Hi, we have an integrator who fits out paper archives with compact shelving. Their next customer wants boxes fetched, put back and counted without staff walking the aisles. They need a mobile manipulator that drives to the aisle, takes file boxes off the shelf, carries a batch to a staffed hand-over point and shelves the returns. We'd build about 40 a year. Parts and shop work should stay under 35,000 dollars a robot.

The site is fairly fixed. Boxes are card, 310 high, 220 deep and 20 to 60 mm thick, up to 2 kg each. They stand upright with about 5 mm between them and carry UHF tags. It should carry nine on board besides the one it's handling. Shelves run from 0.3 to 1.9 m above the floor. The aisles open to 850 mm, so keep the base within 900 x 700 mm over everything that sticks out of it. On the way there it passes under ducts, so 1.6 m is the limit while travelling. The floor takes 250 kg, robot and boxes together. It's level, but has dips of up to 5 mm. I'd like 1 m/s on the straight and four hours between charges on their 48 V docks.

People use the same building, so it has to meet ISO 3691-4. The integrator will want to fit tools of their own later, so the arm must end in a standard ISO 9409-1-50-4-M6 flange. Their technician must be able to get at batteries and electronics without taking the arm off.

**Design reasoning**

**What the shelves and the aisle ask**

The tool hangs upright from the wrist, and the box's foot lies 387 mm below the wrist's level axes. Shelves from 0.3 to 1.9 m therefore need that wrist anywhere from 687 to 2,287 mm. The loaded robot weighs 225 kg: 205 kg of its own, nine boxes of 2 kg in the rack and one in the tool.

**A base that backs out of the aisle**

The base is 780 x 600 mm, or 800 x 652 over bumpers and stop buttons. Two 150 mm drive wheels stand at mid-length, with a castor near each corner. It turns on the spot within a radius of 468 mm; the arm folded above it sweeps about 680 mm. With the drive wheels 275 mm toward one end, the far corner would sweep 714 mm in the cross-aisle. Neither turns in 850 mm, so the robot drives in and backs out, and has a safety scanner and a depth camera at each end.

Six rigid wheels would lose grip in a dip. Each drive wheel rides on a milled swing arm, 10 mm up and 10 down, pressed down with an estimated 380 N (290 N in a 5 mm dip). Starting 225 kg at 0.5 m/s² with 3 % rolling resistance takes 113 + 66 = 179 N. The motors give 2 x 23 N m / 0.075 m = 613 N. Grip sets the limit: 380 N for both wheels at a friction of 0.5.

**Raising the shoulder**

A fixed shoulder halfway up the wrist's range would stand at 1,487 mm. The folded arm rises 458 mm above its shoulder, which breaks the 1.6 m limit. So the shoulder rides on a lift, from 925 to 1,675 mm.

One sliding tube with 750 mm of travel and 124 mm of overlap would still put the folded arm at about 1,830 mm. Four nested square tubes with three strokes of 250 mm keep it at 1,383 mm.

A bought three-stage telescopic screw drives them, one nut to a stage. It locks itself, so a broken belt drops nothing. At full stretch the arm loads the column with about 150 N m. Over 124 mm between guide pads that is 1.2 kN a pad, or 0.8 MPa on 70 x 22 mm of acetal. With some 42 kg to lift and a pad friction of 0.2, the head needs 42 x 9.81 + 2 x 1,210 x 0.2 = about 900 N. With the arm on the diagonal, all four faces bear and friction grows 1.41 times, to about 1,100 N in all. The drive gives 3,500 / 3 = 1,167 N: too close for estimates, so the controller must draw the arm in before lifting, which isn't set yet. The pads' shims are peeled to leave 0.02 mm a side.

**Six hollow joints in two sizes**

The links are 470 and 410 mm, with 98 mm more to the tool's axis. J1 to J3 use a size 25 strain wave reducer (140 N m average, 200 peak), and J4 to J6 a size 14 (14 and 36). Each joint is one cartridge: reducer, frameless motor, brake and board round a hollow shaft.

With estimated masses, J2 at full stretch holds (11 x 0.24 + 4 x 0.72 + 3.5 x 0.93 + 3.5 x 0.98 + 2 x 1.07) x 9.81 = 141 N m. Pushing the box right out adds 6. That passes the average rating, so the arm may hold this pose only briefly. At the top shelf the level reach to J4 is at most 632 mm, and J2 holds about 110 N m. J4 is as tight: the box run out stands 98 + 93 + 225 = 416 mm from it, or 8 N m, and tool and wrist add about 6.

**Taking a box through a 5 mm gap**

Lifting a box by its sides would hang all 20 N on friction. The tool instead draws it onto a floor of its own. Two blades of 1.52 mm spring steel with 0.5 mm rubber pads enter the gaps, and close on anything from 20 to 60 mm. At 20 N a side and a friction of 0.6 they pull with 24 N. A box needs about 10.5 N to leave the rack. A lead screw moves them 225 mm with 45 N, and a low gate bars the mouth. A tag reader and a camera sit on the tool.

**Nine slots, two packs**

The rack is 580 mm wide, with nine slots at 63.5 mm, and leans back 11°. Two 48 V, 20 Ah packs lie low in the base. Over four hours they allow 1,920 / 4 = 480 W on average; one pack would allow 240 W for electronics and all motion.

**Power, data and stopping**

An energy chain takes 48 V and data to the arm's foot. From there leads run through the joints' cable tubes, 20 A as far as J3 and 8 A beyond. Power and data have separate plugs that pass the tubes one after the other.

Lift, arm and tool aren't limited in force. They move only while both scanners find a wall within 150 mm of each flank and clear fields ahead and astern. Travel is allowed only with the lift down and the arm at its safe home.

**Made without injection moulds**

Eight kinds of small plastic piece are printed in PA12. A 5,000 dollar mould for just one of them would add 125 dollars to each of a year's 40 robots. Other choices follow the same cost aim:

- Chassis plates are laser-cut S235, and covers are bent DC01. Folded flanges, clinch nuts and threads in the plates replace machined brackets.
- Joint housings and elbow are sand-cast A356, with 2 mm left in their sockets for milling.
- Flanges, motor cases and shafts are turned, so their fits lie on one axis.
- Column tubes are extruded 6063, and arm tubes are drawn 6061, bonded into collars and the elbow.
- Stage floors and swing arms are milled where a nut or motor needs a bored seat.

Reducers, motors, bearings, screw, scanners, castors, controllers and the gripper's drive are bought.

**Assembly and service**

The chassis is welded, then takes castors, swing arms and deck. The lift is nested from the inside outward and bolted down as a unit. Electronics, cabinet sides and rack follow. Joints go onto the arm open, leads are threaded plug by plug, and only then are they capped. Covers and energy chain go on last. They come off with the arm in place, and the cabinet's top parts behind the column for that reason. A battery slides out endways, but only after the bumper covers, both skirts, the charging contacts, both scanners with their shelves, and both bands.

**Against the brief**

- Base 900 x 700: met by the base itself, 800 x 652; missed with the folded arm, which overhangs it by about 200 mm in front and makes the robot 1,000 mm long. The arm also stands out 30 mm past the bumper covers on one flank, and at home the tool must be turned lengthwise, or it stands out 125 mm on the other. Before any robot is released, the home pose must change so that J1 turns the folded arm back over the cabinet for travel, because people would meet it ahead of the bumper. That costs about half a turn before each reach ahead, with the elbow drawn in first: folded, it stands 268 mm out and 359 aside from J1 and so swings about 450 mm, where half the aisle is 425. Clearance to rack, energy chain and shelving has to be worked out. The model doesn't have this change yet: its home pose still folds the arm out ahead of the base, with the tool crosswise.
- Travelling height 1.6 m: met, 1,383 mm.
- Loaded mass 250 kg: met at the design mass, 225 kg; to be weighed.
- Shelves 0.3 to 1.9 m: within the links' reach; paths clear of base and shelving are to be tested. Low boxes are taken ahead of the base.
- Box sizes and nine on board: met by dimensions for 60 mm boxes; one of 20 mm can fall over between dividers 62 mm high and 62 mm apart, so the slots need side springs before release. Gaps of 5 mm: a padded blade has 1.5 mm to spare on each side, and only 0.7 mm in the rack's gaps of 3.5 mm, so the aim is to be tested. The 2 kg payload is held within peak torque, 147 of 200 N m at J2 and 14 of 36 at J4, with the limit on holding named above; acceleration has to be added, and the controller's limits set from the sum.
- Speed 1 m/s: met, 900°/s on a 75 mm radius gives 1.18 m/s.
- Dips of 5 mm: wheel travel met at 10 mm; grip to be tested.
- Four hours: to be tested. 48 V charging: two contact strips at the front, to be tested on the site's docks.
- Tag reading: to be tested on full shelves.
- ISO 3691-4: to be assessed. The hand-over point needs a bay with side walls, which the buyer hasn't yet agreed to build.
- Tool flange: met, with a 63 mm face, 31.5 mm recess, and four M6 and a 6 mm pin on a 50 mm circle. Service with the arm on: met, though a battery takes time.
- 35,000 dollars: not costed; parts and shop work must be priced first.

One more risk needs a tilt test. The column stands 283 mm ahead of centre, while the front castors' wheels can swivel back to 238 mm. The same test must show that no castor carries more than its rating with the arm stretched out. The present ones are rated 75 kg, which is too little: with one castor over a dip, the other on its side takes half of the 148 kg that the drive wheels leave, 74 kg, and the arm reaching that way adds more, so stronger castors must be chosen.

design.py (build123d, millimetres) builds the pieces and their assembly, and ends with product, the parts list, where each made piece names the folder of its shop programs. Its other words: bodies: what moves as one, the first standing still; joins: how the copies of a body hold; joints: a tree, each at 0 in the pose drawn; stops: copies that meet at the end of a range; loops: pins that close a linkage; couples: gears, screws, belts and cables; rolls: how it runs on the floor; springs: their two ends; cables: drawn only; order: each copy with the way it comes from, and how far; show: about six seconds of the product at work; along: threaded on before the wire is fixed; carries: the load of its use; yearly: how many are made in a year; spec: the ratings, loads, sizes and flows of such a product; drives: what moves each axis; tools: tool points with their payload. Part 1 of 5:

FILE: design.py
"""Archive robot: wheeled base, cabinet, four-tube lift, six-axis arm, box tool and rack."""

import math
from functools import cache, partial
from itertools import accumulate
from types import SimpleNamespace

from build123d import *


# ---------------------------------------------------------------- stock and fasteners
PANEL, PANEL_R = 1.9, 2  # 14 gauge sheet and its inside bend radius
THIN, SHEET, WALL, PLATE, FLOOR_T, HEAVY, THICK = 1.21, 3.04, 4.76, 6.35, 7.94, 9.53, 12.7  # gauge and inch plate
WALL_R = 5
PITCH = {2.5: 0.45, 3: 0.5, 4: 0.7, 5: 0.8, 6: 1, 8: 1.25, 10: 1.5, 12: 1.75, 16: 2}  # ISO 261, coarse
CLEAR = {2.5: 2.9, 3: 3.4, 4: 4.5, 5: 5.5, 6: 6.6, 8: 9}  # ISO 273, medium
CAP_HEAD = {2.5: 4.5, 3: 5.5, 4: 7, 5: 8.5, 6: 10, 8: 13}  # ISO 4762
KEY = {2.5: 2, 3: 2.5, 4: 3, 5: 4, 6: 5, 8: 6}
SMALL_KEY = {3: 2, 4: 2.5, 5: 3, 6: 4, 8: 5}  # ISO 7380 and ISO 10642
SUNK = 0.2  # a countersunk head lies this far under its face
CLINCH_D, FINE_PITCH = 5.4, 1  # the hole of a self-clinching nut M4; the pitch of sensor and socket threads
EDGE = 0.5  # lead-in chamfer of turned pieces
SLIP, PLAY, BOND, PRESS, SEAT = 0.04, 0.1, 0.06, 0.04, 0.01  # on the diameter: a pilot's and a spigot's play, a glue gap, a press fit, a bearing's seat

# ---------------------------------------------------------------- base
BASE_L, BASE_W, BASE_R = 780, 600, 85
BUMPER_OUT, BUMPER_H = 10, 14
BUMPER_COVER = (100, 13, 24)  # over the bumpers' ends, in the middle of each flank
BUMPER_END, COVER_FOOT = 40, 5
FLOOR_Z, SLOT_LOW, SLOT_HIGH, DECK_Z = 44, 153, 187, 247
FLOOR_TOP, DECK_UNDER = FLOOR_Z + FLOOR_T, DECK_Z - PLATE
SKIRT_Z = FLOOR_Z - PANEL
SEAM = 0.5  # half the gap between two covers
BAND_L, BAND_W, BAND_R, BAND_Z = 650, 560, 40, (136, 215)
WALL_Y, WALL_X, WALL_BOLT_Y, RIB_X = 140, 318, 165, 172  # chassis
RIB_TOP, BAND_SCREW_Z, RIB_SCREW = 226, 143, 26
CASTOR_X, CASTOR_Y, CASTOR_H, CASTOR_D, CASTOR_TRAIL = 268, 225, 100, 75, 30
CASTOR_HOLES = (61.5, 51.5)
WHEEL_D, WHEEL_W, WHEEL_Y = 150, 40, 250
AXLE_Z = WHEEL_D / 2
SWING_Y, SWING_T, PIVOT_X, PIVOT_Z, SPRING_X, SWING_TAIL = 198, 24.8, -120, 80, 110, 150
SWING_LOW, SWING_HIGH, SWING = 62, 98, 4.8  # the wheel rises and drops 10
BUMP_X, BUMP_D, BUMP_H = 138, 20, 10
PIVOT_D, PIVOT_SEAT, PIVOT_BUSH, PIVOT_PLAY = 20, 26, 25, 0.4  # sintered bush ISO 2795
SPRING_BOLT, SPRING_D, SPRING_WIRE, SPRING_FREE, SPRING_CAP = 120, 25, 2.8, 106, 4  # with its own weight the wheel presses down with 380 N, and with 290 N in a dip of 5
SPRING_FITTED = FLOOR_TOP + SPRING_BOLT - SPRING_CAP - SWING_HIGH
SERVO, SERVO_PCD, SERVO_PILOT = 60, 70, 50  # 60 mm servo flange
BATTERY, BATTERY_X = (235, 226, 130), 173  # it slides out under the rim
BATTERY_EAR, EAR_Z, GUIDE_TOP, SHELF_SCREW_Z = 3, 87, 68, 60
GUIDE_Y = BATTERY[1] / 2 + 1 + THICK / 2
SCANNER, SCANNER_X, SCANNER_Z, SHELF_X = (80, 95), 335, 105, 324  # a type 3 safety scanner, 80 square and 95 high, whose plane lies in the middle of the slot
SCANNER_EAR, SCANNER_DROP = (51, 17, 3), 15  # its bracket's holes, out and up, and thickness; it is let down so far to pass under the rim
BAND_GAP = SCANNER[0] / 2 + 2
CONTACT_W, CONTACT_H, CONTACT_Z, CONTACT_BLOCK = 160, 19, (72, 99), (180, 58, 113)
CONTACT_SCREWS = (-69, -23, 23, 69)
TERMINAL, LUG_T, LUG_L, CONE_H = (4.3, 9, 12), 1.2, 16, 1.1  # the sleeve through the block, the cable's lug and its spring washer
LIGHT_H, FRONT_LIGHT, SIDE_LIGHT = 8, 180, 244
STOP_X, BUTTON_X, STOP_Z = 250, 212, 214
BEZEL, DEPTH_WINDOW, DEPTH_Z = 30, (56, 22), 224

# ---------------------------------------------------------------- cabinet, post and rack
CAB_FRONT, CAB_STEP, CAB_REAR, CAB_Y, CAB_R, CAB_TOP = -372, 172, 343, 180, 40, 541
CAB_SEAM, CAB_LAP = -286, -308
SIDE_Y = CAB_Y - PANEL
INNER_Y = SIDE_Y - PANEL
POD_FRONT, POD_Y, POD_LOW, POD_TOP, POD_R = -192, 280, 249, 519, 25
INSET = [(124, CAB_TOP), (104, 460), (90, 332)]  # half width and height of the dark front panel
KICK = [(124, 258), (104, 294)]
INSET_T, GLOW_Z = 3, (365, 455)
POST = [(316, 88), (262, 88), (224, 64)]
RACK_AT, RACK_TILT = (324, 0, 1003), 11
RACK_W, RACK_D, RACK_H, RACK_FRONT, RACK_CHEEK, DIVIDER_H = 580, 198, 195, 80, 55, 62
SLOTS, SLOT_PITCH = 9, 63.5  # each takes a 60 mm box
DIVIDERS = [SLOT_PITCH * (k - (SLOTS - 2) / 2) for k in range(SLOTS - 1)]
AERIAL_X, AERIAL_Y, AERIAL_L, AERIAL_LEAN = 278, 192, 125, 19
FAN, FAN_Y, FAN_Z = 80, 130, 440
MOUNT_X, MOUNT_TOP, GLAND_D = (-125, 195), 505, 16

# ---------------------------------------------------------------- lift and chain
LIFT_X, STAGE_TRAVEL = -283, 250
TUBE_WALL, TUBE_R = 4, 6
TUBES = [(128, DECK_Z + 2 * HEAVY, 700), (116, 288, 729), (104, 310, 757), (92, 352, 760)]  # side, lower and upper end
CAPS = [(148, 668, 705), (128, 705.5, 732), (119, 732.5, 759.5)]
HEAD, HEAD_TOP, ADAPTER_D, ADAPTER_T = 111, 788, 144, 10
STAGE_FLOOR, LAST_FLOOR, PORT_AT = 12, 10, 37
FLOOR_SEAT = 0.5  # what the mill takes off each wall for a floor's seat, more than the extrusion's tolerance
PAD, PAD_IN, PEG_D, PEG_H, PEG_AT, PAD_PLAY = (70, 22, 1.5), 13, 10, 4, 18, 0.02
PAD_SHIM = (TUBES[0][0] - TUBES[1][0]) / 2 - TUBE_WALL - PAD[2] - PAD_PLAY  # as peeled for tubes of nominal size
# Telescopic lead screw Tr20, Tr32 and Tr44: each hollow spindle turns in a thrust bearing on the nut below it, and is keyed to the spindle inside it.
LEAD, SPINDLES, SPINDLE_HEAD, SPINDLE_FOOT = 5, (20, 32, 44), 6, 20
NUT_FLANGE, NUT_FLANGES, NUT_PCDS, NUT_BODIES, NUT_SEATS = 8, (60, 84, 88), (50, 73, 76), (42, 54, 62), (36, 62, 62)
NUT_TOPS = (338, 389, 426)
SPINDLE_LOWS = (None, NUT_TOPS[0] - 14, NUT_TOPS[1] - 14)
SPINDLE_STOPS = (SPINDLE_LOWS[1] + SPINDLE_FOOT + STAGE_TRAVEL, SPINDLE_LOWS[2] + SPINDLE_FOOT + STAGE_TRAVEL, NUT_TOPS[2] + STAGE_TRAVEL)  # under each head
SUPPORT_TOP, PULLEY_Z, BELT_W = 268, 220, 15
BELT_PITCH, BELT_TEETH, PULLEY_TEETH, MOTOR_OFF = 5, 75, (40, 20), 111.4  # HTD 5M
PULLEY_BORES, PULLEY_KEYS, KEY_L, LIFT_GEARBOX = (12, 14), (4, 5), 16, 55  # keys DIN 6885
SET_SCREW = 4  # its length: it ends under the roots of the small pulley's teeth
SENSOR_Z, SENSOR_Y, DOWN_SENSOR = (294, 528), 44, (12, 56)
CHAIN_W, CHAIN_H, CHAIN_X, CHAIN_BEND, CHAIN_GAP = 60, 29, 150, 46, 6.5
CHAIN_LOW = CAB_TOP + SHEET + CHAIN_H / 2
FOOT_Z = HEAD_TOP + ADAPTER_T + SHEET
CHAIN_HIGH = FOOT_Z + CHAIN_H / 2
CHAIN_TURNS = [180] * 7 + [144, 108, 72, 36] + [0] * 7 + [36, 72, 108, 144] + [180] * 5  # each link's heading
CHAIN_PITCH = (CHAIN_HIGH - CHAIN_LOW) / sum(math.sin(math.radians(a)) for a in CHAIN_TURNS)

# ---------------------------------------------------------------- arm
SHOULDER_Z, UPPER_ARM, FOREARM = 925, 470, 410
ARM_HEADING, UPPER_LEAN, FOREARM_RISE = 189, 39, 2
FOOT_D, FOOT_PCD, PLUG_Z, PLUG_THREAD = 164, 130, 11, 16
ELBOW_D, ELBOW_OFF, ELBOW_DEEP, ELBOW_NECK, ELBOW_SEAT = 120, 50, 94, 78, 53
TOOL_FLANGE = SimpleNamespace(d=63, face=9, pcd=50, pilot=31.5, pin=6)  # ISO 9409-1-50-4-M6
STANDOFF, BOARD_T, RING_H, STAR_T, BRAKE_SHIM = 12, 1.6, 3, PANEL, 0.5
SOLENOID_Y, BRAKE_PIN, BRAKE_STROKE = 9.5, 4, 3
FRICTION_T, WAVE_GAP, SPRUNG = 1, 1, 0.1  # a friction washer; the room of the rotor bearing's wave washer; how far a thin spring is drawn into each thing that it presses
LINK_GAP, LINK_SEAT, CLOCK_PIN, CLOCK_AT = 0.5, 3, (5, 8), 10  # a link's tube is bonded with a gap that takes its tolerance, and clocked by a spring pin
SEAL_SEAT = 4.5
PLUG_PEG_D, MOTOR_PEGS, BUS_PEG = 3, (8, 2.3), 0.36  # holes for the headers' pegs, off their middles: the large board's motor header and the small board's lying ones
PLUG_HIGH, LYING_PLUG, DATA_HIGH = 17.5, (13, 2.5), 5.7  # mated: an upright Micro-Fit; a lying one, from its middle to its cores and their height; a PicoBlade
# A joint's z runs from the seam at its output toward its cap, and its x through its side port. Its bus has three leads: plus, minus and data. A plug has a place and a turn on the board.
LARGE = SimpleNamespace(
    od=126, length=142, cap=26, port_z=78, port_face=86, port_d=112, rim=14, tube=95.25, collar=26, blend=6,
    room=116, socket=100, spigot=16, hollow=84, web=7.5, window=(78, 60), mouth=116, seal=118, lip=110, cap_seat=119, cap_deep=12, cap_room=108,
    screw=4, radials=8, bolts=12, gear_d=115, gear_t=9, gear_pcd=102, gear_body=90, seat=22, gear_end=49.5, input_end=55.5, input_d=42, input_pcd=35.5, inputs=6, input_seat=86.5,
    gear_shaft=35, gear_bore=29, out_d=76, out_pcd=57, out_deep=6, case_d=93, case_t=5, ring=14, hub_top=86.5,
    motor_d=85, stack=23, stack_z=64.5, coil=5.5, gap_d=63, rotor_bore=51, coil_room=82, wall_z=96, case_end=106,
    bearing=(25, 37, 7), stem=23.5, bore=20.5, duct=19.05, duct_bore=15.875, claw=33, claw_root=26.5, magnet=32, posts=39, board=92, lead=(36.5, 6, 4), motor_plug=26, annulus=52,
    steady=(20, 27, 4), steady_z=80, discs=3, disc_t=0.6, disc_free=1.45, disc_h=0.9, claws=12, claw_w=(6, 3), shim=35, clock=-5,
    clip=SimpleNamespace(t=1.2, groove=23.9, slot=1.3, edge=1.7, lug=4.4, back=3, hole=2, wide=4, gap=4.2),
    bus=(3.9, 3.9, 2.2), in_duct=((-1, 2.5), (3.5, 0.5), (-4.8, -1.5)),
    plugs={"centre": (0, -32, 0), "port": (25, 0, 90), "motor": (-21.1, 20.7, 0), "brake": (-29, -13, 0), "centre data": (-10, -30, 90), "port data": (35, -10, 90)})
SMALL = SimpleNamespace(
    od=82, length=84, cap=26, port_z=42, port_face=53, port_d=76, rim=3, tube=69.85, collar=25, blend=3,
    room=74, socket=66, spigot=11, hollow=54, web=4, window=(50, 36), mouth=75, seal=77, lip=70, cap_seat=76.5, cap_deep=12, cap_room=70,
    screw=3, radials=6, bolts=8, gear_d=74, gear_t=7, gear_pcd=67, gear_body=54, seat=17, gear_end=32, input_end=37, input_d=40, input_pcd=33, inputs=3, input_seat=40,
    gear_shaft=18, gear_bore=14, out_d=47, out_pcd=40, out_deep=10, case_d=60, case_t=4, ring=9, hub_top=64,
    motor_d=50, stack=14, stack_z=48, coil=4, gap_d=35, rotor_bore=26.2, coil_room=48, wall_z=67, case_end=75.5,
    bearing=(17, 26, 5), stem=15.5, bore=12.5, duct=11.112, duct_bore=9.525, claw=20, claw_root=13.8, magnet=22, posts=24.5, board=59, lead=(22.2, 3.5, 2.2), motor_plug=9.8, annulus=33.4,
    steady=(12, 18, 4), steady_z=58, discs=5, disc_t=0.35, disc_free=0.9, disc_h=0.72, claws=8, claw_w=(4, 3), shim=24, clock=2.2,
    clip=SimpleNamespace(t=1, groove=16.2, slot=1.1, edge=1.2, lug=3.8, back=2.3, hole=1.7, wide=3.4, gap=3.3),
    bus=(1.8, 1.8, 2.2), in_duct=((0.3, -2), (2, 0.6), (-1.8, 0.6)),
    plugs={"centre": (-8.5, -12.5, -90), "port": (21.5, 3, 180), "motor": (-13.2, 12.3, 0), "brake": (-19.5, -13, 0), "centre data": (-2, -25, 0), "port data": (20.5, 12, 0)})
END_CAP, CABLE_BEND = 36, 3.3  # a cable bends round so many of its diameters
OUTPUT_Z, INPUT_DEEP, CAP_SCREWS, TUBE_T = 1, 4.5, 3, 3.175
for joint in (LARGE, SMALL):
    joint.bearing_top = joint.wall_z + joint.bearing[2]
    joint.star_z = joint.bearing_top + joint.discs * joint.disc_h + FRICTION_T
    joint.clip_z = joint.star_z + STAR_T + FRICTION_T + BRAKE_SHIM
    joint.groove_z = joint.clip_z + joint.clip.t - joint.clip.slot
    joint.hub_z = joint.clip_z + joint.clip.t + joint.clip.edge
    joint.pilot = joint.case_d + 1
    joint.board_z = joint.case_end + STANDOFF
    joint.duct_end = joint.board_z + BOARD_T + 1 + RING_H
    joint.ring_z = joint.seat + joint.case_t

# ---------------------------------------------------------------- tool: origin on its top plate, under the flange's adapter; mouth toward -y
BOX = (60, 220, 310)  # file box
TOOL_X, TOOL_REAR, TOOL_FRONT, TOOL_LOW = 38, 96, -208, -344
BOX_REAR, BOX_LOW = 17, -330
BACK_Y = TOOL_REAR - PLATE
TOOL_ADAPTER, FRAME_TOP = 44, 8  # half the adapter's length; the frames reach up beside it
FRAME = [(TOOL_REAR, FRAME_TOP), (-92, FRAME_TOP), (-108, -55), (-110, -142), (-205, -286), (-205, TOOL_LOW), (TOOL_REAR, TOOL_LOW)]
WINDOWS = [[(62, -32), (6, -32), (34, -76)], [(24, -86), (-82, -44), (-82, -150), (24, -150)], [(24, -168), (-72, -168), (24, -268)], [(-90, -172), (-168, -280), (4, -280)]]
ANTENNA = [(-104, 0), (-168, 0), (-168, -60), (-146, -150), (-116, -60)]
RAIL, RAIL_PITCH, RAIL_HOLES, RAIL_SCREWS = (57, TOOL_FRONT), 20, 13, (0, 1, 6, 7, 9, 11)  # miniature rail 9
BLOCK_Y, BLOCK_L, CARRIAGE_Z = 37, 39.9, -PLATE - 10  # its long carriage
STEPPER, STEPPER_L, STEPPER_HOLES, STEPPER_PILOT = 28, 45, 23, 22  # NEMA 11
SPINDLE_X, SPINDLE_Z, SLIDE_TRAVEL = 23.5, -11.6, 225
NUT_REAR = BACK_Y - 32
SPINDLE_END = NUT_REAR - 20 - SLIDE_TRAVEL
FINGER_Z, FINGER_H, FINGER_TIP = (-31, -142), 14, -196  # the four fingers that guide the box
FINGER_SCREWS, FINGER_RAMP = ((-88, -12), (-96, 36)), (15, 3)
JAW_T, JAW_H, JAW_TIP, JAW_NOSE_R, JAW_PAD = 1.52, 64, -55, 12, (60, 50, 0.5)
GRIPPER_Y, GRIPPER_Z, PINION_R = 35, -232, 5  # the jaws pass over the rack's dividers
JAW_OPEN, JAW_SHUT = 4, -20  # each jaw, from a 60 mm box
GATE_Y, GATE_Z, GATE_T, GATE_TOP, GATE_OPEN, GATE_LEAD = -190, -337.5, 4.5, -286, 180, (-5, -340)
SILL_NOSE, SILL_RAMP, FLOOR_FRONT, SILL_TAIL = -204, (18, 3.5), -178, -160
CAMERA_Y, CAMERA_Z, CAMERA, RING_LIGHT = -144, 71, 29, 62

X, Y, Z = Vector(1, 0, 0), Vector(0, 1, 0), Vector(0, 0, 1)
UP, DOWN = (Align.CENTER, Align.CENTER, Align.MIN), (Align.CENTER, Align.CENTER, Align.MAX)
BOTH = (-1, 1)


# ================================================================ features that many pieces share
def spot(at, normal=Z):
    """The place of a hole or screw: on a face, looking out of it."""
    return Plane(Vector(at), z_dir=Vector(normal)).location


def polar(radius, angle, z=0):
    return Vector(radius * math.cos(math.radians(angle)), radius * math.sin(math.radians(angle)), z)


def bolt_circle(pcd, count, z, normal=Z, start=0):
    return [spot(polar(pcd / 2, start + 360 * k / count, z), normal) for k in range(count)]


def round_about(d, count, z):
    """Places on a barrel's side, half a pitch off its x axis."""
    return [spot(polar(d / 2, 360 * (k + 0.5) / count, z), polar(1, 360 * (k + 0.5) / count)) for k in range(count)]


def moved(frame, spots):
    return [frame * s for s in spots]


def under(spots, depth):
    return [s * Pos(0, 0, -depth) for s in spots]


def drill(spots, d, depth, above=0.5):
    with Locations(*under(spots, -above)):
        Cylinder(d / 2, depth + above, align=DOWN, mode=Mode.SUBTRACT)


def clearance(spots, size, depth):
    drill(spots, CLEAR[size], depth + 0.5)


def tap(spots, size, depth):
    """A thread through a wall."""
    drill(spots, size, depth + 0.5)


def clinch(spots):
    """Holes in a panel for self-clinching nuts."""
    drill(spots, CLINCH_D, SHEET + 0.5)


def blind_tap(spots, size, depth):
    """A blind thread, over a core hole that leaves room for the tap."""
    drill(spots, size, depth)
    drill(spots, round(size - PITCH[size], 1), depth + 2 * PITCH[size])


def countersink(spots, size, depth):
    """For ISO 10642 heads."""
    clearance(spots, size, depth)
    top, bottom = 1.12 * size + SUNK + 0.2, size / 4
    with Locations(*under(spots, -0.2)):
        Cone(bottom, top, top - bottom, rotation=(0, 0, 30), align=DOWN, mode=Mode.SUBTRACT)


def counterbore(spots, size, head, depth):
    """spots lie where the heads bear, head under the face."""
    clearance(spots, size, depth)
    drill(under(spots, -head), CAP_HEAD[size] + 1, head)


def block(x, y, z, mode=Mode.ADD):
    with Locations((sum(x) / 2, sum(y) / 2, sum(z) / 2)):
        Box(abs(x[1] - x[0]), abs(y[1] - y[0]), abs(z[1] - z[0]), mode=mode)


def rod(d, start, end, mode=Mode.ADD):
    way = Vector(end) - Vector(start)
    with Locations(spot(start, way)):
        Cylinder(d / 2, way.length, align=UP, mode=mode)


def ring(outer, inner, low, high):
    with BuildSketch(Plane.XY.offset(low)) as section:
        Circle(outer / 2)
        Circle(inner / 2, mode=Mode.SUBTRACT)
    extrude(section.sketch, high - low)


def outline(corners, radius=0):
    """A flat shape through corners (u, v) or (u, v, radius)."""
    with BuildSketch() as shape:
        with BuildLine():
            Polyline(*[c[:2] for c in corners], close=True)
        make_face()
        for c in corners:
            if r := (c[2] if len(c) > 2 else radius):
                fillet(shape.vertices().sort_by_distance((c[0], c[1], 0))[0], r)
    return shape.sketch


def rectangle(u, v, radius=0):
    return outline([(u[0], v[0]), (u[1], v[0]), (u[1], v[1]), (u[0], v[1])], radius)


def square(side, radius):
    return rectangle((-side / 2, side / 2), (-side / 2, side / 2), radius)


def mirrored(corners):
    """Corners on the +u side, and back down the -u side."""
    return corners + [(-c[0], *c[1:]) for c in corners[::-1]]


def along_x(shape, low, high, mode=Mode.ADD):
    extrude(Plane.YZ.offset(low) * shape, high - low, dir=X, mode=mode)


def along_y(shape, low, high, mode=Mode.ADD):
    extrude(Plane.XZ.offset(-low) * shape, high - low, dir=Y, mode=mode)


def along_z(shape, low, high, mode=Mode.ADD):
    extrude(Plane.XY.offset(low) * shape, high - low, dir=Z, mode=mode)


def turned(profile, edge=EDGE, mode=Mode.ADD, at=Plane.XY):
    """Revolves corners (diameter, z) or (diameter, z, radius), listed up the outside and down the bore; square outer edges get a lead-in."""
    points, corners = [Vector(c[0] / 2, c[1]) for c in profile], []
    for k, (c, p) in enumerate(zip(profile, points)):
        a, b = p - points[k - 1], points[(k + 1) % len(points)] - p
        size = min(edge, 0.4 * a.length, 0.4 * b.length)
        if len(c) == 2 and size and p.X > 0 and a.normalized().cross(b.normalized()).Z > 0.99:
            corners += [tuple(p - a.normalized() * size)[:2], tuple(p + b.normalized() * size)[:2]]
        else:
            corners.append((p.X, p.Y, *c[2:]))
    revolve(Plane(at.origin, x_dir=at.x_dir, z_dir=-at.y_dir) * outline(corners), Axis(at.origin, at.z_dir), mode=mode)


def strip(corners, t, r):
    """The section of bent sheet: its middle runs through corners, and r is the inside radius."""
    points = [Vector(*c) for c in corners]
    ways = [(b - a).normalized() for a, b in zip(points, points[1:])]
    with BuildSketch() as section:
        with BuildLine():
            ends = []
            for side in BOTH:
                off = [Z.cross(w) * (side * t / 2) for w in ways]
                here = first = points[0] + off[0]
                for k, (a, b) in enumerate(zip(ways, ways[1:])):
                    run = (r + t / 2) * math.tan(math.radians(a.get_angle(b)) / 2)
                    start, end = points[k + 1] - a * run + off[k], points[k + 1] + b * run + off[k + 1]
                    if (start - here).length > 1e-6:
                        Line(here, start)
                    TangentArc(start, end, tangent=a)
                    here = end
                Line(here, points[-1] + off[-1])
                ends.append((first, points[-1] + off[-1]))
            for a, b in zip(*ends):
                Line(a, b)
        make_face()
    return section.sketch


def fold(start, end, out, up, leg, t=PANEL, r=PANEL_R):
    """Bends a flange up from a plate's edge, with a relief at each end. start to end is the outside corner."""
    run = Vector(end) - Vector(start)
    way, relief = run.normalized(), max(t, 2)
    across = lambda s: Plane(Vector(start) + way * s, x_dir=out, z_dir=out.cross(up))
    extrude(across(0) * rectangle((-r - t, t), (0, t)), run.length, dir=way, mode=Mode.SUBTRACT)
    for s in (-relief, run.length):
        extrude(across(s) * rectangle((-r - t - relief, t), (0, t)), relief, dir=way, mode=Mode.SUBTRACT)
    extrude(across(0) * strip([(-r - t, t / 2), (-t / 2, t / 2), (-t / 2, leg)], t, r), run.length, dir=way)


# ================================================================ standard fasteners
def key_socket(across, top, depth):
    with BuildSketch(Plane.XY.offset(top)) as hexagon:
        RegularPolygon(across / 2, 6, major_radius=False)
    extrude(hexagon.sketch, -depth, mode=Mode.SUBTRACT)


def hexagon(across, low, high):
    with BuildSketch(Plane.XY.offset(low)) as flats:
        RegularPolygon(across / 2, 6, major_radius=False)
    extrude(flats.sketch, high - low)


def make_cap_screw(d, length):
    with BuildPart() as screw:
        turned([(0, -length), (d, -length), (d, 0), (CAP_HEAD[d], 0, 0), (CAP_HEAD[d], d), (0, d)], 0.1 * d)
        key_socket(KEY[d], d, 0.55 * d)
    return screw.part


def make_button_screw(d, length):
    with BuildPart() as screw:
        turned([(0, -length), (d, -length), (d, 0), (1.9 * d, 0, 0), (1.9 * d, 0.1 * d), (1.2 * d, 0.55 * d, 0.6 * d), (0, 0.55 * d)], 0.1 * d)
        key_socket(SMALL_KEY[d], 0.55 * d, 0.35 * d)
    return screw.part


def make_sunk_screw(d, length):
    with BuildPart() as screw:
        turned([(0, -length), (d, -length), (d, -0.62 * d), (2.24 * d, 0), (0, 0)], 0.1 * d)
        key_socket(SMALL_KEY[d], 0, 0.37 * d)
    return screw.part


def make_set_screw(d, length):
    with BuildPart() as screw:
        turned([(0, -length), (d, -length), (d, 0), (0, 0)], 0.1 * d)
        key_socket(d / 2, 0, d / 2)
    return screw.part


def make_nut(d, across, height):
    with BuildPart() as nut:
        hexagon(across, 0, height)
        Hole(d / 2)
    return nut.part


def make_clinch_nut():
    with BuildPart() as nut:
        turned([(4, -0.9), (CLINCH_D, -0.9), (CLINCH_D, 0), (7.9, 0), (7.9, 2), (4, 2)], 0)
    return nut.part


def make_washer(d, outer, t):
    with BuildPart() as washer:
        ring(outer, d, 0, t)
    return washer.part


def make_dowel(d, length):
    with BuildPart() as pin:
        turned([(0, 0), (d, 0), (d, length), (0, length)], 0.3)
    return pin.part


def make_shoulder_screw(shoulder, length, thread, reach):
    """ISO 7379; the shoulder's end bears on z = 0."""
    head, top = 1.6 * shoulder, length + 0.7 * shoulder
    with BuildPart() as screw:
        turned([(0, -reach), (thread, -reach), (thread, 0), (shoulder - SLIP, 0), (shoulder - SLIP, length), (head, length), (head, top), (0, top)])
        key_socket(shoulder / 2, top, 4)
    return screw.part


# ================================================================ base
HALF_TURN = Rot(0, 0, 180)
ENDS = (Location(), HALF_TURN)  # what stands at the front or on the near side, and its twin
SKIRT_SCREWS = [spot((x, y, SKIRT_Z), -Z) for x, y in [(-372, -115), (-372, 115), (-130, -282), (-130, 282)]]
DECK_SCREW_X, DECK_BOLT_X, WELD_NUT = 110, (215, 300), 6.5
DECK_SCREWS = [spot((x, s * WALL_BOLT_Y, DECK_Z)) for x in (-DECK_SCREW_X, DECK_SCREW_X, DECK_BOLT_X[0]) for s in BOTH]
DECK_BOLTS = [spot((DECK_BOLT_X[1], s * WALL_BOLT_Y, DECK_Z)) for s in BOTH]
LIFT_BOLTS = [spot((-x, s * WALL_BOLT_Y, DECK_Z + HEAVY)) for x in DECK_BOLT_X for s in BOTH]
BAND_SCREWS = [spot((x - RIB_SCREW, -BAND_W / 2, BAND_SCREW_Z), -Y) for x in (-RIB_X, RIB_X)]
BATTERY_SCREWS = [spot((-BATTERY[0] / 2, s * GUIDE_Y, EAR_Z - FLOOR_TOP), -X) for s in BOTH]
BATTERY_AT = [turn * Pos(-BATTERY_X, 0, FLOOR_TOP) for turn in ENDS]
CONTACT_FOOT = [spot((-378, s * 101, CONTACT_BLOCK[1])) for s in BOTH]
CONTACT_FACE = [spot((y, 0, SHEET)) for y in CONTACT_SCREWS]
CONTACT_AT = [Plane((-BASE_L / 2 + SHEET, 0, z), x_dir=Y, z_dir=-X).location for z in CONTACT_Z]
SCANNER_BACK = SCANNER_X - SHELF_X - WALL / 2  # where its bracket lies against the shelf
SCANNER_SCREWS = [spot((SCANNER_BACK - SCANNER_EAR[2], s * SCANNER_EAR[0], SCANNER_EAR[1]), -X) for s in BOTH]
SCANNER_AT = Pos(-SCANNER_X, 0, SCANNER_Z)
SHELF_SCREWS = [spot((-SHELF_X - WALL / 2, s * GUIDE_Y, SHELF_SCREW_Z), -X) for s in BOTH]
LUG_Y = SWING_Y + (SWING_T - PIVOT_BUSH) / 2 - PIVOT_PLAY  # the lug's outer face
PIVOT_L = PIVOT_BUSH + 2 * PIVOT_PLAY
CASTOR_SCREWS = [spot((a * CASTOR_HOLES[0] / 2, b * CASTOR_HOLES[1] / 2, -2.5), -Z) for a in BOTH for b in BOTH]
SERVO_SCREWS = bolt_circle(SERVO_PCD, 4, 0, start=45)
SIDE_FEET = [spot((x, -INNER_Y + 16, DECK_Z + PANEL)) for x in (-150, 50, 260)]
MOUNT_FEET = [spot((x, -24, DECK_Z + WALL)) for x in (-105, 35, 175)]
POST_FEET = [spot((x, s * 104, DECK_Z + PLATE)) for x in (228, 310) for s in BOTH]
CONTROLLER, CONTROLLER_AT = (260, 70, 190), Pos(35, 112, DECK_Z)  # arm controller
CONTROLLER_SOCKETS = (-100, -70, 70, 100)
CONTROLLER_FEET = [spot((s * (CONTROLLER[0] / 2 + 9), 0, 2)) for s in BOTH]
GUARD_X, GUARD_Y, GUARD_Z = (LIFT_X - 38.5, LIFT_X + 150), 46, PULLEY_Z - 8  # belt guard
GUARD_SCREWS = [spot((LIFT_X + x, s * (GUARD_Y + 10), DECK_UNDER - PANEL), -Z) for x in (-15, 125) for s in BOTH]
DEPTH_SCREWS = [spot((-352, s * 40, DECK_UNDER - 2), -Z) for s in BOTH]
CABLE_WAYS = [(x, s * 58) for x in (-60, 130) for s in BOTH]  # through the deck
CABLE_WAY_D, WALL_WAY_D, WALL_WAYS, WALL_WAY_Z = 30, 28, (-90, 230), 198
BUMPER_Z = SKIRT_Z + BUMPER_H / 2
BUMPER_LEAD = (-60, -BASE_W / 2, BUMPER_Z)
BUMPER_SCREWS = [spot((s * BUMPER_END / 2, -BASE_W / 2 - COVER_FOOT, BUMPER_Z), -Y) for s in BOTH]
BUMPER_NUTS = [spot((-BUMPER_END / 2, s * BASE_W / 2, BUMPER_Z), Y * s) for s in BOTH]


def across_y(spots):
    """The same places on the robot's far side."""
    out = []
    for s in spots:
        p, n = s.position, Plane(s).z_dir
        out.append(spot((p.X, -p.Y, p.Z), (n.X, -n.Y, n.Z)))
    return out


def make_floor_plate():
    edge_x, edge_y, motor_x = BASE_L / 2 - 6, BASE_W / 2 - 6, SERVO / 2 + 12
    wheel_x, wheel_y = WHEEL_D / 2 + 3, WHEEL_Y - WHEEL_W / 2 - 5
    quarter = [(edge_x, 150), (RIB_X + 13, 150), (RIB_X + 13, edge_y), (wheel_x, edge_y), (wheel_x, wheel_y), (motor_x, wheel_y), (motor_x, 12)]
    half = quarter + [(-x, y) for x, y in quarter[::-1]]
    with BuildPart() as plate:
        along_z(outline(half + [(x, -y) for x, y in half[::-1]], 4), FLOOR_Z, FLOOR_TOP)
        for turn in ENDS:
            tap(under(moved(turn, SKIRT_SCREWS), PANEL), 5, FLOOR_T)
        tap(under(CONTACT_FOOT, CONTACT_BLOCK[1] - FLOOR_TOP), 5, FLOOR_T)
        tap([spot((SPRING_X, s * (SWING_Y + SWING_T / 2), FLOOR_TOP)) for s in BOTH], 8, FLOOR_T)
    return plate.part


def swung(x):
    """How far the swing arm rises or drops there."""
    return round((x - PIVOT_X) * math.sin(math.radians(SWING)), 1)


BUMP_Z = SWING_HIGH + swung(BUMP_X) + BUMP_H


def make_bump_plate():
    """It is welded into the corner of wall and rib, and carries the swing arm's rubber stop. Its origin is that stop's place."""
    with BuildPart() as plate:
        along_z(rectangle((-BUMP_D / 2 - 1, RIB_X - WALL / 2 - BUMP_X), (-SWING_T / 2, SWING_Y + SWING_T / 2 - WALL_Y - WALL)), -HEAVY / 2, HEAVY / 2)
        tap([spot((0, 0, HEAVY / 2))], 6, HEAVY)
    return plate.part


def make_battery_guide():
    """A pack slides in between two of them, until its ears meet their posts. The scanner's shelf is screwed to their noses. Each is welded along its outer side only."""
    nose, post = WALL / 2 - SHELF_X, BATTERY_EAR - BATTERY_X - BATTERY[0] / 2
    with BuildPart() as guide:
        along_y(outline([(nose, FLOOR_TOP), (-70, FLOOR_TOP), (-70, GUIDE_TOP), (post + 50, GUIDE_TOP, 10), (post + 24, EAR_Z + 10, 4), (post, EAR_Z + 10), (post, GUIDE_TOP, 2), (nose, GUIDE_TOP)]), -THICK / 2, THICK / 2)
        blind_tap([spot((post, 0, EAR_Z), -X), spot((nose, 0, SHELF_SCREW_Z), -X)], 6, 16)
    return guide.part


def make_chassis_wall():
    notch_x = SERVO / 2 + 12
    notch_z = AXLE_Z + SERVO / 2 + swung(SERVO / 2) + 4
    with BuildPart() as wall:
        along_y(outline(mirrored([(WALL_X, DECK_UNDER), (WALL_X, FLOOR_TOP), (notch_x, FLOOR_TOP), (notch_x, notch_z, 4)])), -WALL_Y - WALL, -WALL_Y)
        fold((-WALL_X, -WALL_Y, DECK_UNDER), (WALL_X, -WALL_Y, DECK_UNDER), Z, -Y, 42, WALL, WALL_R)
        drill([spot((x, -WALL_Y - WALL, WALL_WAY_Z), -Y) for x in WALL_WAYS], WALL_WAY_D, WALL + 1)
        clearance([spot((s * x, -WALL_BOLT_Y, DECK_UNDER)) for x in (DECK_SCREW_X, *DECK_BOLT_X) for s in BOTH], 8, WALL)
    return wall.part


def make_chassis_rib():
    outer = -BAND_W / 2 + PANEL
    with BuildPart() as rib:
        along_x(rectangle((outer, -WALL_Y - WALL), (FLOOR_TOP, RIB_TOP)), -WALL / 2, WALL / 2)
        fold((WALL / 2, outer, BAND_SCREW_Z - 13), (WALL / 2, outer, RIB_TOP), -Y, -X, 42, WALL, WALL_R)
        tap([spot((-RIB_SCREW, outer, BAND_SCREW_Z), -Y)], 4, WALL)
    return rib.part


def make_castor_plate():
    with BuildPart() as plate:
        inner_x, inner_y = RIB_X + WALL / 2 - CASTOR_X, WALL_Y + WALL - CASTOR_Y
        along_z(outline([(inner_x, inner_y), (44, inner_y), (44, 40, 8), (inner_x, 40)]), -HEAVY / 2, HEAVY / 2)
        tap(under(CASTOR_SCREWS, 2.5 - HEAVY / 2), 8, HEAVY)
    return plate.part


def make_pivot_lug():
    with BuildPart() as lug:
        rib = -RIB_X + WALL / 2
        along_y(outline([(rib, FLOOR_TOP), (PIVOT_X + 40, FLOOR_TOP), (PIVOT_X + 22, PIVOT_Z + 24, 10), (rib, PIVOT_Z + 44)]), -HEAVY / 2, HEAVY / 2)
        drill([spot((PIVOT_X, HEAVY / 2, PIVOT_Z), Y)], PIVOT_D, HEAVY + 1)
    return lug.part


def make_pivot_pin():
    """It stands out of the lug's face, z = 0, and is welded round its head."""
    shank, head = PIVOT_D - SLIP, PIVOT_D + 4
    with BuildPart() as pin:
        turned([(0, -HEAVY - 6), (head, -HEAVY - 6), (head, -HEAVY), (shank, -HEAVY), (shank, PIVOT_L), (0, PIVOT_L)])
        blind_tap([spot((0, 0, PIVOT_L))], 6, 12)
    return pin.part


def make_scanner_shelf():
    """It stands on the floor plate and lies against both battery guides, so the scanner comes back square. The scanner hangs in its fork."""
    end, horn, top, floor = GUIDE_Y + 9, SCANNER_EAR[0] + 11, BAND_Z[0] - 2, SCANNER_Z - SCANNER_DROP - 2
    with BuildPart() as shelf:
        along_x(outline(mirrored([(end, FLOOR_TOP), (end, GUIDE_TOP, 2), (horn + 26, GUIDE_TOP, 4), (horn, top, 3), (BAND_GAP, top, 2), (BAND_GAP, floor, 2)])), -SHELF_X - WALL / 2, -SHELF_X + WALL / 2)
        tap(under(moved(SCANNER_AT, SCANNER_SCREWS), SCANNER_EAR[2]), 5, WALL)
        clearance(SHELF_SCREWS, 6, WALL)
    return shelf.part


def make_belt_guard():
    """A tray under the deck that shuts the lift's belt in; it comes off through the front battery's bay."""
    y, low, top = GUARD_Y - PANEL / 2, GUARD_Z + PANEL / 2, DECK_UNDER - PANEL / 2
    with BuildPart() as guard:
        along_x(strip([(-y - 18, top), (-y, top), (-y, low), (y, low), (y, top), (y + 18, top)], PANEL, PANEL_R), *GUARD_X)
        for x, out in zip(GUARD_X, (-X, X)):
            fold((x, 7 - GUARD_Y, GUARD_Z), (x, GUARD_Y - 7, GUARD_Z), out, Z, DECK_UNDER - SEAM - GUARD_Z)
        clearance(GUARD_SCREWS, 4, PANEL)
    return guard.part


def swing_outline():
    """Its tail lands on the floor plate when the wheel has dropped."""
    boss, tail = SERVO / 2 + 6, FLOOR_TOP + swung(SWING_TAIL)
    corners = [(PIVOT_X - 18, SWING_LOW, 17), (-boss, SWING_LOW, 7), (-boss, AXLE_Z - boss, 5), (boss, AXLE_Z - boss, 5), (boss, tail, 7), (SWING_TAIL, tail), (SWING_TAIL, SWING_HIGH),
               (boss + 20, SWING_HIGH, 7), (boss, AXLE_Z + boss, 7), (-boss, AXLE_Z + boss, 7), (-boss - 20, SWING_HIGH, 7), (PIVOT_X - 18, SWING_HIGH, 17)]
    return outline(corners)


def make_swing_arm():
    face = spot((0, SWING_T / 2, AXLE_Z), Y)
    with BuildPart() as arm:
        along_y(swing_outline(), -SWING_T / 2, SWING_T / 2)
        drill([face], SERVO_PILOT, SWING_T + 1)
        clearance(moved(face, SERVO_SCREWS), 5, SWING_T)
        drill([spot((PIVOT_X, SWING_T / 2, PIVOT_Z), Y)], PIVOT_SEAT, SWING_T + 1)
        drill([spot((SPRING_X, 0, SWING_HIGH))], 15, SWING_HIGH - SWING_LOW + 1)
    return arm.part


def make_pivot_bush():
    """At its nominal size: it is sold oversize (r6), and pressed into the arm's H7 seat."""
    with BuildPart() as bush:
        Cylinder(PIVOT_SEAT / 2, PIVOT_BUSH, align=(Align.CENTER, Align.CENTER, Align.MIN))
        Cylinder(PIVOT_D / 2, 3 * PIVOT_BUSH, mode=Mode.SUBTRACT)
        chamfer(bush.edges().filter_by(GeomType.CIRCLE), 0.6)
    return bush.part


def make_wheel_spring():
    with BuildPart() as spring:
        ring(SPRING_D, SPRING_D - 2 * SPRING_WIRE, 0, SPRING_FITTED)
    return spring.part


def make_spring_cap():
    """Its spigot centres the spring on the bolt."""
    bore, spigot = 10.2, SPRING_D - 2 * SPRING_WIRE - 0.8
    with BuildPart() as cap:
        turned([(bore, -16), (spigot, -16), (spigot, 0), (SPRING_D + 3, 0), (SPRING_D + 3, SPRING_CAP), (bore, SPRING_CAP)])
    return cap.part


def make_wheel_drive():
    """Gearbox, motor, brake and encoder behind the flange, which lies on z = 0."""
    with BuildPart() as case:
        along_z(square(SERVO, 2), -72, 0)
        along_z(square(SERVO - 2, 8), -160, -72)
        rod(54, (0, 0, -182), (0, 0, -160))
        rod(SERVO_PILOT - SLIP, (0, 0, 0), (0, 0, 3))
        drill([spot((0, 0, 3))], 20.1, 33)
        drill(SERVO_SCREWS, 5, 12)
    return case.part


def make_wheel_shaft():
    with BuildPart() as shaft:
        turned([(0, -29.9), (20, -29.9), (20, 6), (16 - SLIP, 6), (16 - SLIP, 45.5), (0, 45.5)])
        block((5, 10), (-2.5, 2.5), (10, 42))  # parallel key 5 x 5, DIN 6885
        drill([spot((0, 0, 45.5))], 6, 16)
    return shaft.part


def make_drive_wheel():
    near = WHEEL_Y - WHEEL_W / 2 - SWING_Y
    far = near + WHEEL_W
    with BuildPart() as wheel:
        turned([(16, 6), (36, 6), (36, near + 6), (116, near + 6), (120, near), (WHEEL_D, near, 6), (WHEEL_D, far, 6), (120, far), (112, 46), (16, 46)])
        block((5, 10.3), (-2.52, 2.52), (5, 47), Mode.SUBTRACT)
    return wheel.part


def make_castor_top():
    with BuildPart() as top:
        along_z(rectangle((-38.5, 38.5), (-33.5, 33.5), 6), -2.5, 0)
        rod(50, (0, 0, -9), (0, 0, -2.5))
        rod(12, (0, 0, -15), (0, 0, -9))
        rod(20, (0, 0, -17), (0, 0, -14.1))
        drill(CASTOR_SCREWS, 8.4, 3)
    return top.part


def make_castor_fork():
    axle = (-CASTOR_TRAIL, CASTOR_D / 2 - CASTOR_H)
    with BuildPart() as fork:
        rod(50, (0, 0, -14), (0, 0, -9.1))
        for y in (-18.5, 16):
            along_y(outline([(17, -12), (-17, -12), (axle[0] - 14, axle[1] - 10, 8), (axle[0] + 8, axle[1] - 10, 8)]), y, y + 2.5)
        rod(8, (axle[0], -20, axle[1]), (axle[0], 20, axle[1]))
        drill([spot((0, 0, -9))], 12.1, 6)
    return fork.part


def make_castor_wheel():
    with BuildPart() as wheel:
        turned([(8.1, -15.9), (18, -15.9), (18, -8), (54, -8), (56, -12.5), (CASTOR_D, -12.5, 4), (CASTOR_D, 12.5, 4), (56, 12.5), (54, 8), (18, 8), (18, 15.9), (8.1, 15.9)])
    return wheel.part


def make_battery():
    length, width, height = BATTERY
    with BuildPart() as pack:
        along_z(rectangle((-length / 2, length / 2), (-width / 2, width / 2), 6), 0, height)
        block((-length / 2 - 11, -length / 2 + 2), (42, 100), (height - 30, height - 8))  # keyed sockets, on the outer end
        ears = EAR_Z - FLOOR_TOP
        along_x(rectangle((-GUIDE_Y - 8, GUIDE_Y + 8), (ears - 10, ears + 10), 4), -length / 2, BATTERY_EAR - length / 2)
        along_z(strip([(-length / 2, -55), (-length / 2 - 25, -55), (-length / 2 - 25, 55), (-length / 2, 55)], 3, 6), ears - 18, ears - 2)  # handle
        clearance(BATTERY_SCREWS, 6, BATTERY_EAR)
    return pack.part


def make_scanner():
    """Only the foot of its window shows in the slot."""
    (side, height), (out, up, t), body = SCANNER, SCANNER_EAR, SLOT_LOW - SCANNER_Z - 4
    with BuildPart() as scanner:
        along_z(square(side, 8), 0, body)
        along_x(rectangle((-out - 9, out + 9), (up - 10, up + 10), 4), SCANNER_BACK - t, SCANNER_BACK)
        turned([(0, body), (46, body), (46, body + 8), (68, height - 12), (72, height - 12), (72, height, 3), (0, height)])
        clearance(SCANNER_SCREWS, 5, t)
    return scanner.part


def make_contact_block():
    width, low, high = CONTACT_BLOCK
    face = -BASE_L / 2
    with BuildPart() as holder:
        along_x(rectangle((-width / 2, width / 2), (low, high), 3), face + SHEET, face + 14)
        block((face + 6, face + 18), (-108, 108), (FLOOR_TOP, low))
        for at in CONTACT_AT:
            clearance(under(moved(at, CONTACT_FACE[:-1]), SHEET), 4, 11)
            drill(under(moved(at, CONTACT_FACE[-1:]), SHEET), TERMINAL[1] + 0.4, TERMINAL[2])
        clearance(CONTACT_FOOT, 5, 6.1)
    return holder.part


def make_contact_strip():
    with BuildPart() as strip_:
        along_z(rectangle((-CONTACT_W / 2, CONTACT_W / 2), (-CONTACT_H / 2, CONTACT_H / 2), 2), 0, SHEET)
        countersink(CONTACT_FACE, 4, SHEET)
    return strip_.part


def make_cable_lug():
    with BuildPart() as lug:
        along_z(rectangle((-4.5, LUG_L - 6), (-4.5, 4.5), 4), 0, LUG_T)
        rod(5.6, (7.5, 0, 2.8), (LUG_L, 0, 2.8))
        drill([spot((0, 0, LUG_T))], TERMINAL[0], LUG_T + 1)
    return lug.part

def half_shell(low, high):
    """The front half of the base's wall."""
    x, y = BASE_L / 2 - PANEL / 2, BASE_W / 2 - PANEL / 2
    along_z(strip([(-SEAM, -y), (-x, -y), (-x, y), (-SEAM, y)], PANEL, BASE_R - PANEL), low, high)


def make_rear_skirt():
    x, y = BASE_L / 2, BASE_W / 2
    with BuildPart() as skirt:
        half_shell(SKIRT_Z, SLOT_LOW)
        fold((-x, -140, SKIRT_Z), (-x, 140, SKIRT_Z), -Z, X, 28)
        for s in BOTH:
            fold((-175, s * y, SKIRT_Z), (-90, s * y, SKIRT_Z), -Z, -Y * s, 28)
        clearance(SKIRT_SCREWS, 5, PANEL)
        clinch(BUMPER_NUTS)
        drill([spot(BUMPER_LEAD, -Y)], 4.5, PANEL + 1)
    return skirt.part


def make_front_skirt():
    width, low, high = CONTACT_BLOCK
    with BuildPart() as skirt:
        add(make_rear_skirt())
        along_x(rectangle((-width / 2 - 1, width / 2 + 1), (low - 1, high + 1), 4), -BASE_L / 2 - 1, -BASE_L / 2 + 3, Mode.SUBTRACT)
    return skirt.part


def make_slot_floor():
    x, y, r = BASE_L / 2 - PANEL, BASE_W / 2 - PANEL, BASE_R - PANEL
    bx, by, br = BAND_L / 2 + 1, BAND_W / 2 + 1, BAND_R + 1
    half = [(-x, y, r), (-SEAM, y), (-SEAM, by), (-bx, by, br), (-bx, BAND_GAP), (-SCANNER_X - BAND_GAP, BAND_GAP, 6)]
    with BuildPart() as floor:
        along_z(outline(half + [(c[0], -c[1], *c[2:]) for c in half[::-1]]), SLOT_LOW - PANEL, SLOT_LOW)
    return floor.part


def make_band():
    x, y = BAND_L / 2 - PANEL / 2, BAND_W / 2 - PANEL / 2
    with BuildPart() as band:
        along_z(strip([(-x, -BAND_GAP), (-x, -y), (x, -y), (x, -BAND_GAP)], PANEL, BAND_R - PANEL), *BAND_Z)
        along_y(rectangle((BUTTON_X - 16, STOP_X + 18), (STOP_Z - 14, DECK_Z), 4), -BAND_W, 0, Mode.SUBTRACT)  # behind the buttons
        clearance(BAND_SCREWS, 4, PANEL)
    return band.part


def make_bumper():
    """One for each skirt, with which it comes off."""
    x, y = BASE_L / 2, BASE_W / 2
    with BuildPart() as bumper:
        along_z(rectangle((-x - BUMPER_OUT, x + BUMPER_OUT), (-y - BUMPER_OUT, y + BUMPER_OUT), BASE_R + BUMPER_OUT), SKIRT_Z, SKIRT_Z + BUMPER_H)
        fillet(bumper.edges().filter_by(Axis.Z, reverse=True), 5)
        block((-BUMPER_END, BASE_L), (-BASE_W, BASE_W), (0, SLOT_LOW), Mode.SUBTRACT)
        along_z(rectangle((-x, x), (-y, y), BASE_R), 0, SLOT_LOW, Mode.SUBTRACT)
    return bumper.part


def make_bumper_cover():
    """It takes the ends of both bumpers, and ties the skirts together across their seam."""
    (length, depth, height), y = BUMPER_COVER, -BASE_W / 2
    section = lambda out, high, r: outline([(y, BUMPER_Z - high / 2), (y, BUMPER_Z + high / 2), (y - out, BUMPER_Z + high / 2, r), (y - out, BUMPER_Z - high / 2, r)])
    with BuildPart() as cover:
        along_x(section(depth, height, 8), -length / 2, length / 2)
        for s in BOTH:
            along_x(section(BUMPER_OUT + 0.5, BUMPER_H + 1, 5.5), *sorted((s * (BUMPER_END - 1), s * length)), Mode.SUBTRACT)
        counterbore(BUMPER_SCREWS, 4, depth - COVER_FOOT, COVER_FOOT)
    return cover.part


STOP_AT = spot((-STOP_X, BASE_W / 2, STOP_Z), Y)  # on the front rim; the rear rim's is the near one
BUTTON_AT = spot((-BUTTON_X, BASE_W / 2, STOP_Z), Y)


def depth_window(grow=0):
    y, z = (side / 2 + grow for side in DEPTH_WINDOW)
    return rectangle((-y, y), (DEPTH_Z - z, DEPTH_Z + z), 3)


def make_rim():
    with BuildPart() as rim:
        half_shell(SLOT_HIGH, DECK_Z)
        block((-BASE_L, -BASE_L / 4), (-FRONT_LIGHT / 2, FRONT_LIGHT / 2), (0, SLOT_HIGH + LIGHT_H), Mode.SUBTRACT)
        block((-SIDE_LIGHT / 2, 0), (-BASE_W, BASE_W), (0, SLOT_HIGH + LIGHT_H), Mode.SUBTRACT)
        drill([STOP_AT], 22.3, PANEL + 1)  # IEC 60947-5-1
        drill([BUTTON_AT], 19.2, PANEL + 1)
        along_x(depth_window(0.3), -BASE_L, -BASE_L / 4, Mode.SUBTRACT)
    return rim.part


def make_depth_camera():
    """It hangs under the deck, and looks out through the rim for what lies under or over the scanner's plane."""
    face, back = -BASE_L / 2 + 1.5, DEPTH_SCREWS[0].position.X + 6
    with BuildPart() as camera:
        along_x(depth_window(), face, back)
        block((-BASE_L / 2 + PANEL + 0.3, back), (-32, 32), (DEPTH_Z - 13, DECK_UNDER))
        along_z(rectangle((back - 12, back), (-46, 46), 3), DECK_UNDER - 2, DECK_UNDER)
        drill([spot((face, y, DEPTH_Z), -X) for y in (-18, 0, 18)], 10, 1.5)
        clearance(DEPTH_SCREWS, 4, 2)
    return camera.part


def make_deck():
    x, y = BASE_L / 2 - PANEL, BASE_W / 2 - PANEL
    with BuildPart() as deck:
        along_z(rectangle((-x, x), (-y, y), BASE_R - PANEL), DECK_UNDER, DECK_Z)
        along_z(rectangle((LIFT_X - 42, LIFT_X + MOTOR_OFF + 36), (-42, 42), 20), 0, DECK_Z, Mode.SUBTRACT)  # for the lift's belt
        drill([spot((*at, DECK_Z)) for at in CABLE_WAYS], CABLE_WAY_D, PLATE + 1)
        countersink(DECK_SCREWS, 8, PLATE)
        clearance(under(LIFT_BOLTS, HEAVY) + DECK_BOLTS, 8, PLATE)
        tap(under(SIDE_FEET + across_y(SIDE_FEET), PANEL) + [Pos(s.position.X, s.position.Y, DECK_Z) for s in GUARD_SCREWS + DEPTH_SCREWS + moved(HALF_TURN, DEPTH_SCREWS)], 4, PLATE)
        tap(under(MOUNT_FEET, WALL) + under(moved(CONTROLLER_AT, CONTROLLER_FEET), 2), 5, PLATE)
        tap(under(POST_FEET, PLATE), 6, PLATE)
    return deck.part


def make_grommet(hole, t):
    """For a hole in a plate that lies under z = 0."""
    lip = 1 + hole // 25
    with BuildPart() as grommet:
        turned([(hole - 3, -t - lip), (hole + 2 * lip, -t - lip), (hole + 2 * lip, -t), (hole, -t), (hole, 0), (hole + 2 * lip, 0), (hole + 2 * lip, lip), (hole - 3, lip)], 0.4)
    return grommet.part


def make_light_bar(length):
    """Its lens fills the rim's notch, and its back is taped behind the rim, whose inner face is z = 0."""
    with BuildPart() as bar:
        block((-length / 2 + 0.3, length / 2 - 0.3), (0, LIGHT_H - 0.3), (0, PANEL + 0.5))
        block((-length / 2 - 8, length / 2 + 8), (0, LIGHT_H + 14), (-7, 0))
    return bar.part


def make_stop_button():
    with BuildPart() as body:
        turned([(0, -44), (19, -44), (19, -16), (22, -16), (22, 0), (30, 0), (30, 7), (18, 9), (18, 14), (0, 14)])
    return body.part


def make_stop_head():
    with BuildPart() as head:
        turned([(0, 14), (33, 14), (33, 24, 5), (0, 26)])
    return head.part


def make_push_button():
    with BuildPart() as body:
        turned([(0, -30), (16, -30), (16, -14), (19, -14), (19, 0), (0, 0)], 0.3)
        along_z(square(BEZEL, 2), 0, 3)
        along_z(square(BEZEL - 6, 1.5), 3, 4.5)
    return body.part


# ================================================================ cabinet
SHELL_SCREWS = [spot((CAB_SEAM - 10, -CAB_Y, z), -Y) for z in (264, 395, CAB_TOP - 12)]
TOP_SCREWS = [spot((x, -SIDE_Y, CAB_TOP - 12), -Y) for x in (-275, -140, 5, 155)]
TOP_SEAM = LIFT_X + TUBES[0][0] / 2 + 1  # the top parts behind the column, so that it comes off with the arm in place
REAR_SCREWS = [spot((CAB_REAR - 15, -SIDE_Y, z), -Y) for z in (300, 470)]
POD_SCREWS = [spot((x, -POD_Y + 14, POD_TOP)) for x in (-130, 75, 220)] + [spot((CAB_REAR, -POD_Y + 14, z), X) for z in (300, 468)]
AERIAL_AT = spot((AERIAL_X, -AERIAL_Y, POD_TOP))
CHAIN_SCREWS = [spot((CHAIN_X + 12, s * 14, CAB_TOP + SHEET + 3)) for s in BOTH]
GLAND_AT = spot((CHAIN_X + 58, 0, POD_TOP - PANEL), -Z)
FAN_AT = [Plane((CAB_REAR - PANEL, s * FAN_Y, FAN_Z), x_dir=Y, z_dir=-X).location for s in BOTH]
FAN_SCREWS = [spot((s * 35.75, s * 35.75, -PANEL), -Z) for s in BOTH]
SWITCH_AT = spot((CAB_REAR, -FAN_Y, 320), X)
SOUNDER_AT, SOUNDER_L = spot((CAB_REAR, FAN_Y, 320), X), 40
RACK = Pos(RACK_AT) * Rot(0, RACK_TILT, 0)


def make_front_shell():
    x, y = CAB_FRONT + PANEL / 2, CAB_Y - PANEL / 2
    window = [(INSET[0][0] + 0.25, CAB_TOP + 1), (*INSET[1], 200), (*INSET[2], 18)]
    with BuildPart() as shell:
        along_z(strip([(CAB_SEAM, -y), (x, -y), (x, y), (CAB_SEAM, y)], PANEL, CAB_R - PANEL), DECK_Z + SEAM, CAB_TOP)
        for shape in (mirrored(window), mirrored([(*KICK[0], 2), (*KICK[1], 12)])):
            along_x(outline(shape), CAB_FRONT - 1, CAB_FRONT + 3, Mode.SUBTRACT)
        clearance(SHELL_SCREWS + across_y(SHELL_SCREWS), 4, PANEL)
    return shell.part


def glow_edge(side, grow=0):
    """A light strip's outline, inside the dark panel's slanted edge."""
    (y0, z0), (y1, z1) = INSET[1:]
    at = lambda z: y1 + (y0 - y1) * (z - z1) / (z0 - z1)
    low, high = GLOW_Z[0] - grow, GLOW_Z[1] + grow
    return outline([(side * (at(low) - 1 + grow), low), (side * (at(high) - 1 + grow), high), (side * (at(high) - 6 - grow), high), (side * (at(low) - 6 - grow), low)])


def make_front_inset():
    with BuildPart() as inset:
        along_x(rectangle((-138, 138), (DECK_Z + 3, CAB_TOP)), CAB_FRONT + PANEL, CAB_FRONT + PANEL + INSET_T)
        for s in BOTH:
            along_x(glow_edge(s, 0.3), CAB_FRONT, CAB_FRONT + 10, Mode.SUBTRACT)
    return inset.part


def make_edge_light():
    """Both lenses stand on one carrier behind the dark panel."""
    back = CAB_FRONT + PANEL + INSET_T
    with BuildPart() as light:
        block((back, back + 3), (-116, 116), (GLOW_Z[0] - 10, GLOW_Z[1] + 10))
        for s in BOTH:
            along_x(glow_edge(s), CAB_FRONT + PANEL + 0.1, back)
    return light.part


@cache
def make_near_side():
    with BuildPart() as side:
        along_y(outline([(CAB_LAP, DECK_Z + HEAVY + 1), (-185, DECK_Z + HEAVY + 1), (-185, DECK_Z), (CAB_REAR, DECK_Z), (CAB_REAR, POD_TOP), (CAB_STEP, POD_TOP), (CAB_STEP, CAB_TOP), (CAB_LAP, CAB_TOP)]), -SIDE_Y, -INNER_Y)
        along_y(rectangle((POD_FRONT + 25, CAB_REAR - 32), (POD_LOW + 30, POD_TOP - 22), 15), -CAB_Y, 0, Mode.SUBTRACT)
        fold((-175, -SIDE_Y, DECK_Z), (280, -SIDE_Y, DECK_Z), -Z, Y, 27)
        clearance(SIDE_FEET + TOP_SCREWS + REAR_SCREWS + under(SHELL_SCREWS[2:], PANEL), 4, PANEL)
        clinch(under(SHELL_SCREWS[:2], PANEL))
    return side.part


def make_far_side():
    with BuildPart() as side:
        add(mirror(make_near_side(), Plane.XZ, mode=Mode.PRIVATE))
    return side.part


@cache
def make_near_pod():
    front, rear, low, top = POD_FRONT + PANEL / 2, CAB_REAR - PANEL / 2, POD_LOW + PANEL / 2, POD_TOP - PANEL / 2
    seam = (front + rear) / 2
    with BuildPart() as pod:
        along_y(strip([(seam - SEAM, low), (front, low), (front, top), (rear, top), (rear, low), (seam + SEAM, low)], PANEL, POD_R - PANEL), -POD_Y + 1, -SIDE_Y)
        clearance(POD_SCREWS, 4, PANEL)
        drill([AERIAL_AT], 8.2, PANEL + 1)
    return pod.part


def make_far_pod():
    with BuildPart() as pod:
        add(mirror(make_near_pod(), Plane.XZ, mode=Mode.PRIVATE))
    return pod.part


@cache
def make_near_cover():
    front, rear, low, top = POD_FRONT + PANEL + 0.3, CAB_REAR - PANEL, POD_LOW + PANEL + 0.3, POD_TOP - PANEL
    with BuildPart() as cover:
        along_y(rectangle((front, rear), (low, top), POD_R - PANEL + 0.3), -POD_Y, -POD_Y + PANEL)
        fold((front + 35, -POD_Y, top), (AERIAL_X - 30, -POD_Y, top), Z, Y, 24)
        fold((rear, -POD_Y, low + 32), (rear, -POD_Y, top - 32), X, Y, 24)
        fold((front, -POD_Y, low + 32), (front, -POD_Y, top - 32), -X, Y, 24)
        clinch(under(POD_SCREWS, PANEL))
    return cover.part
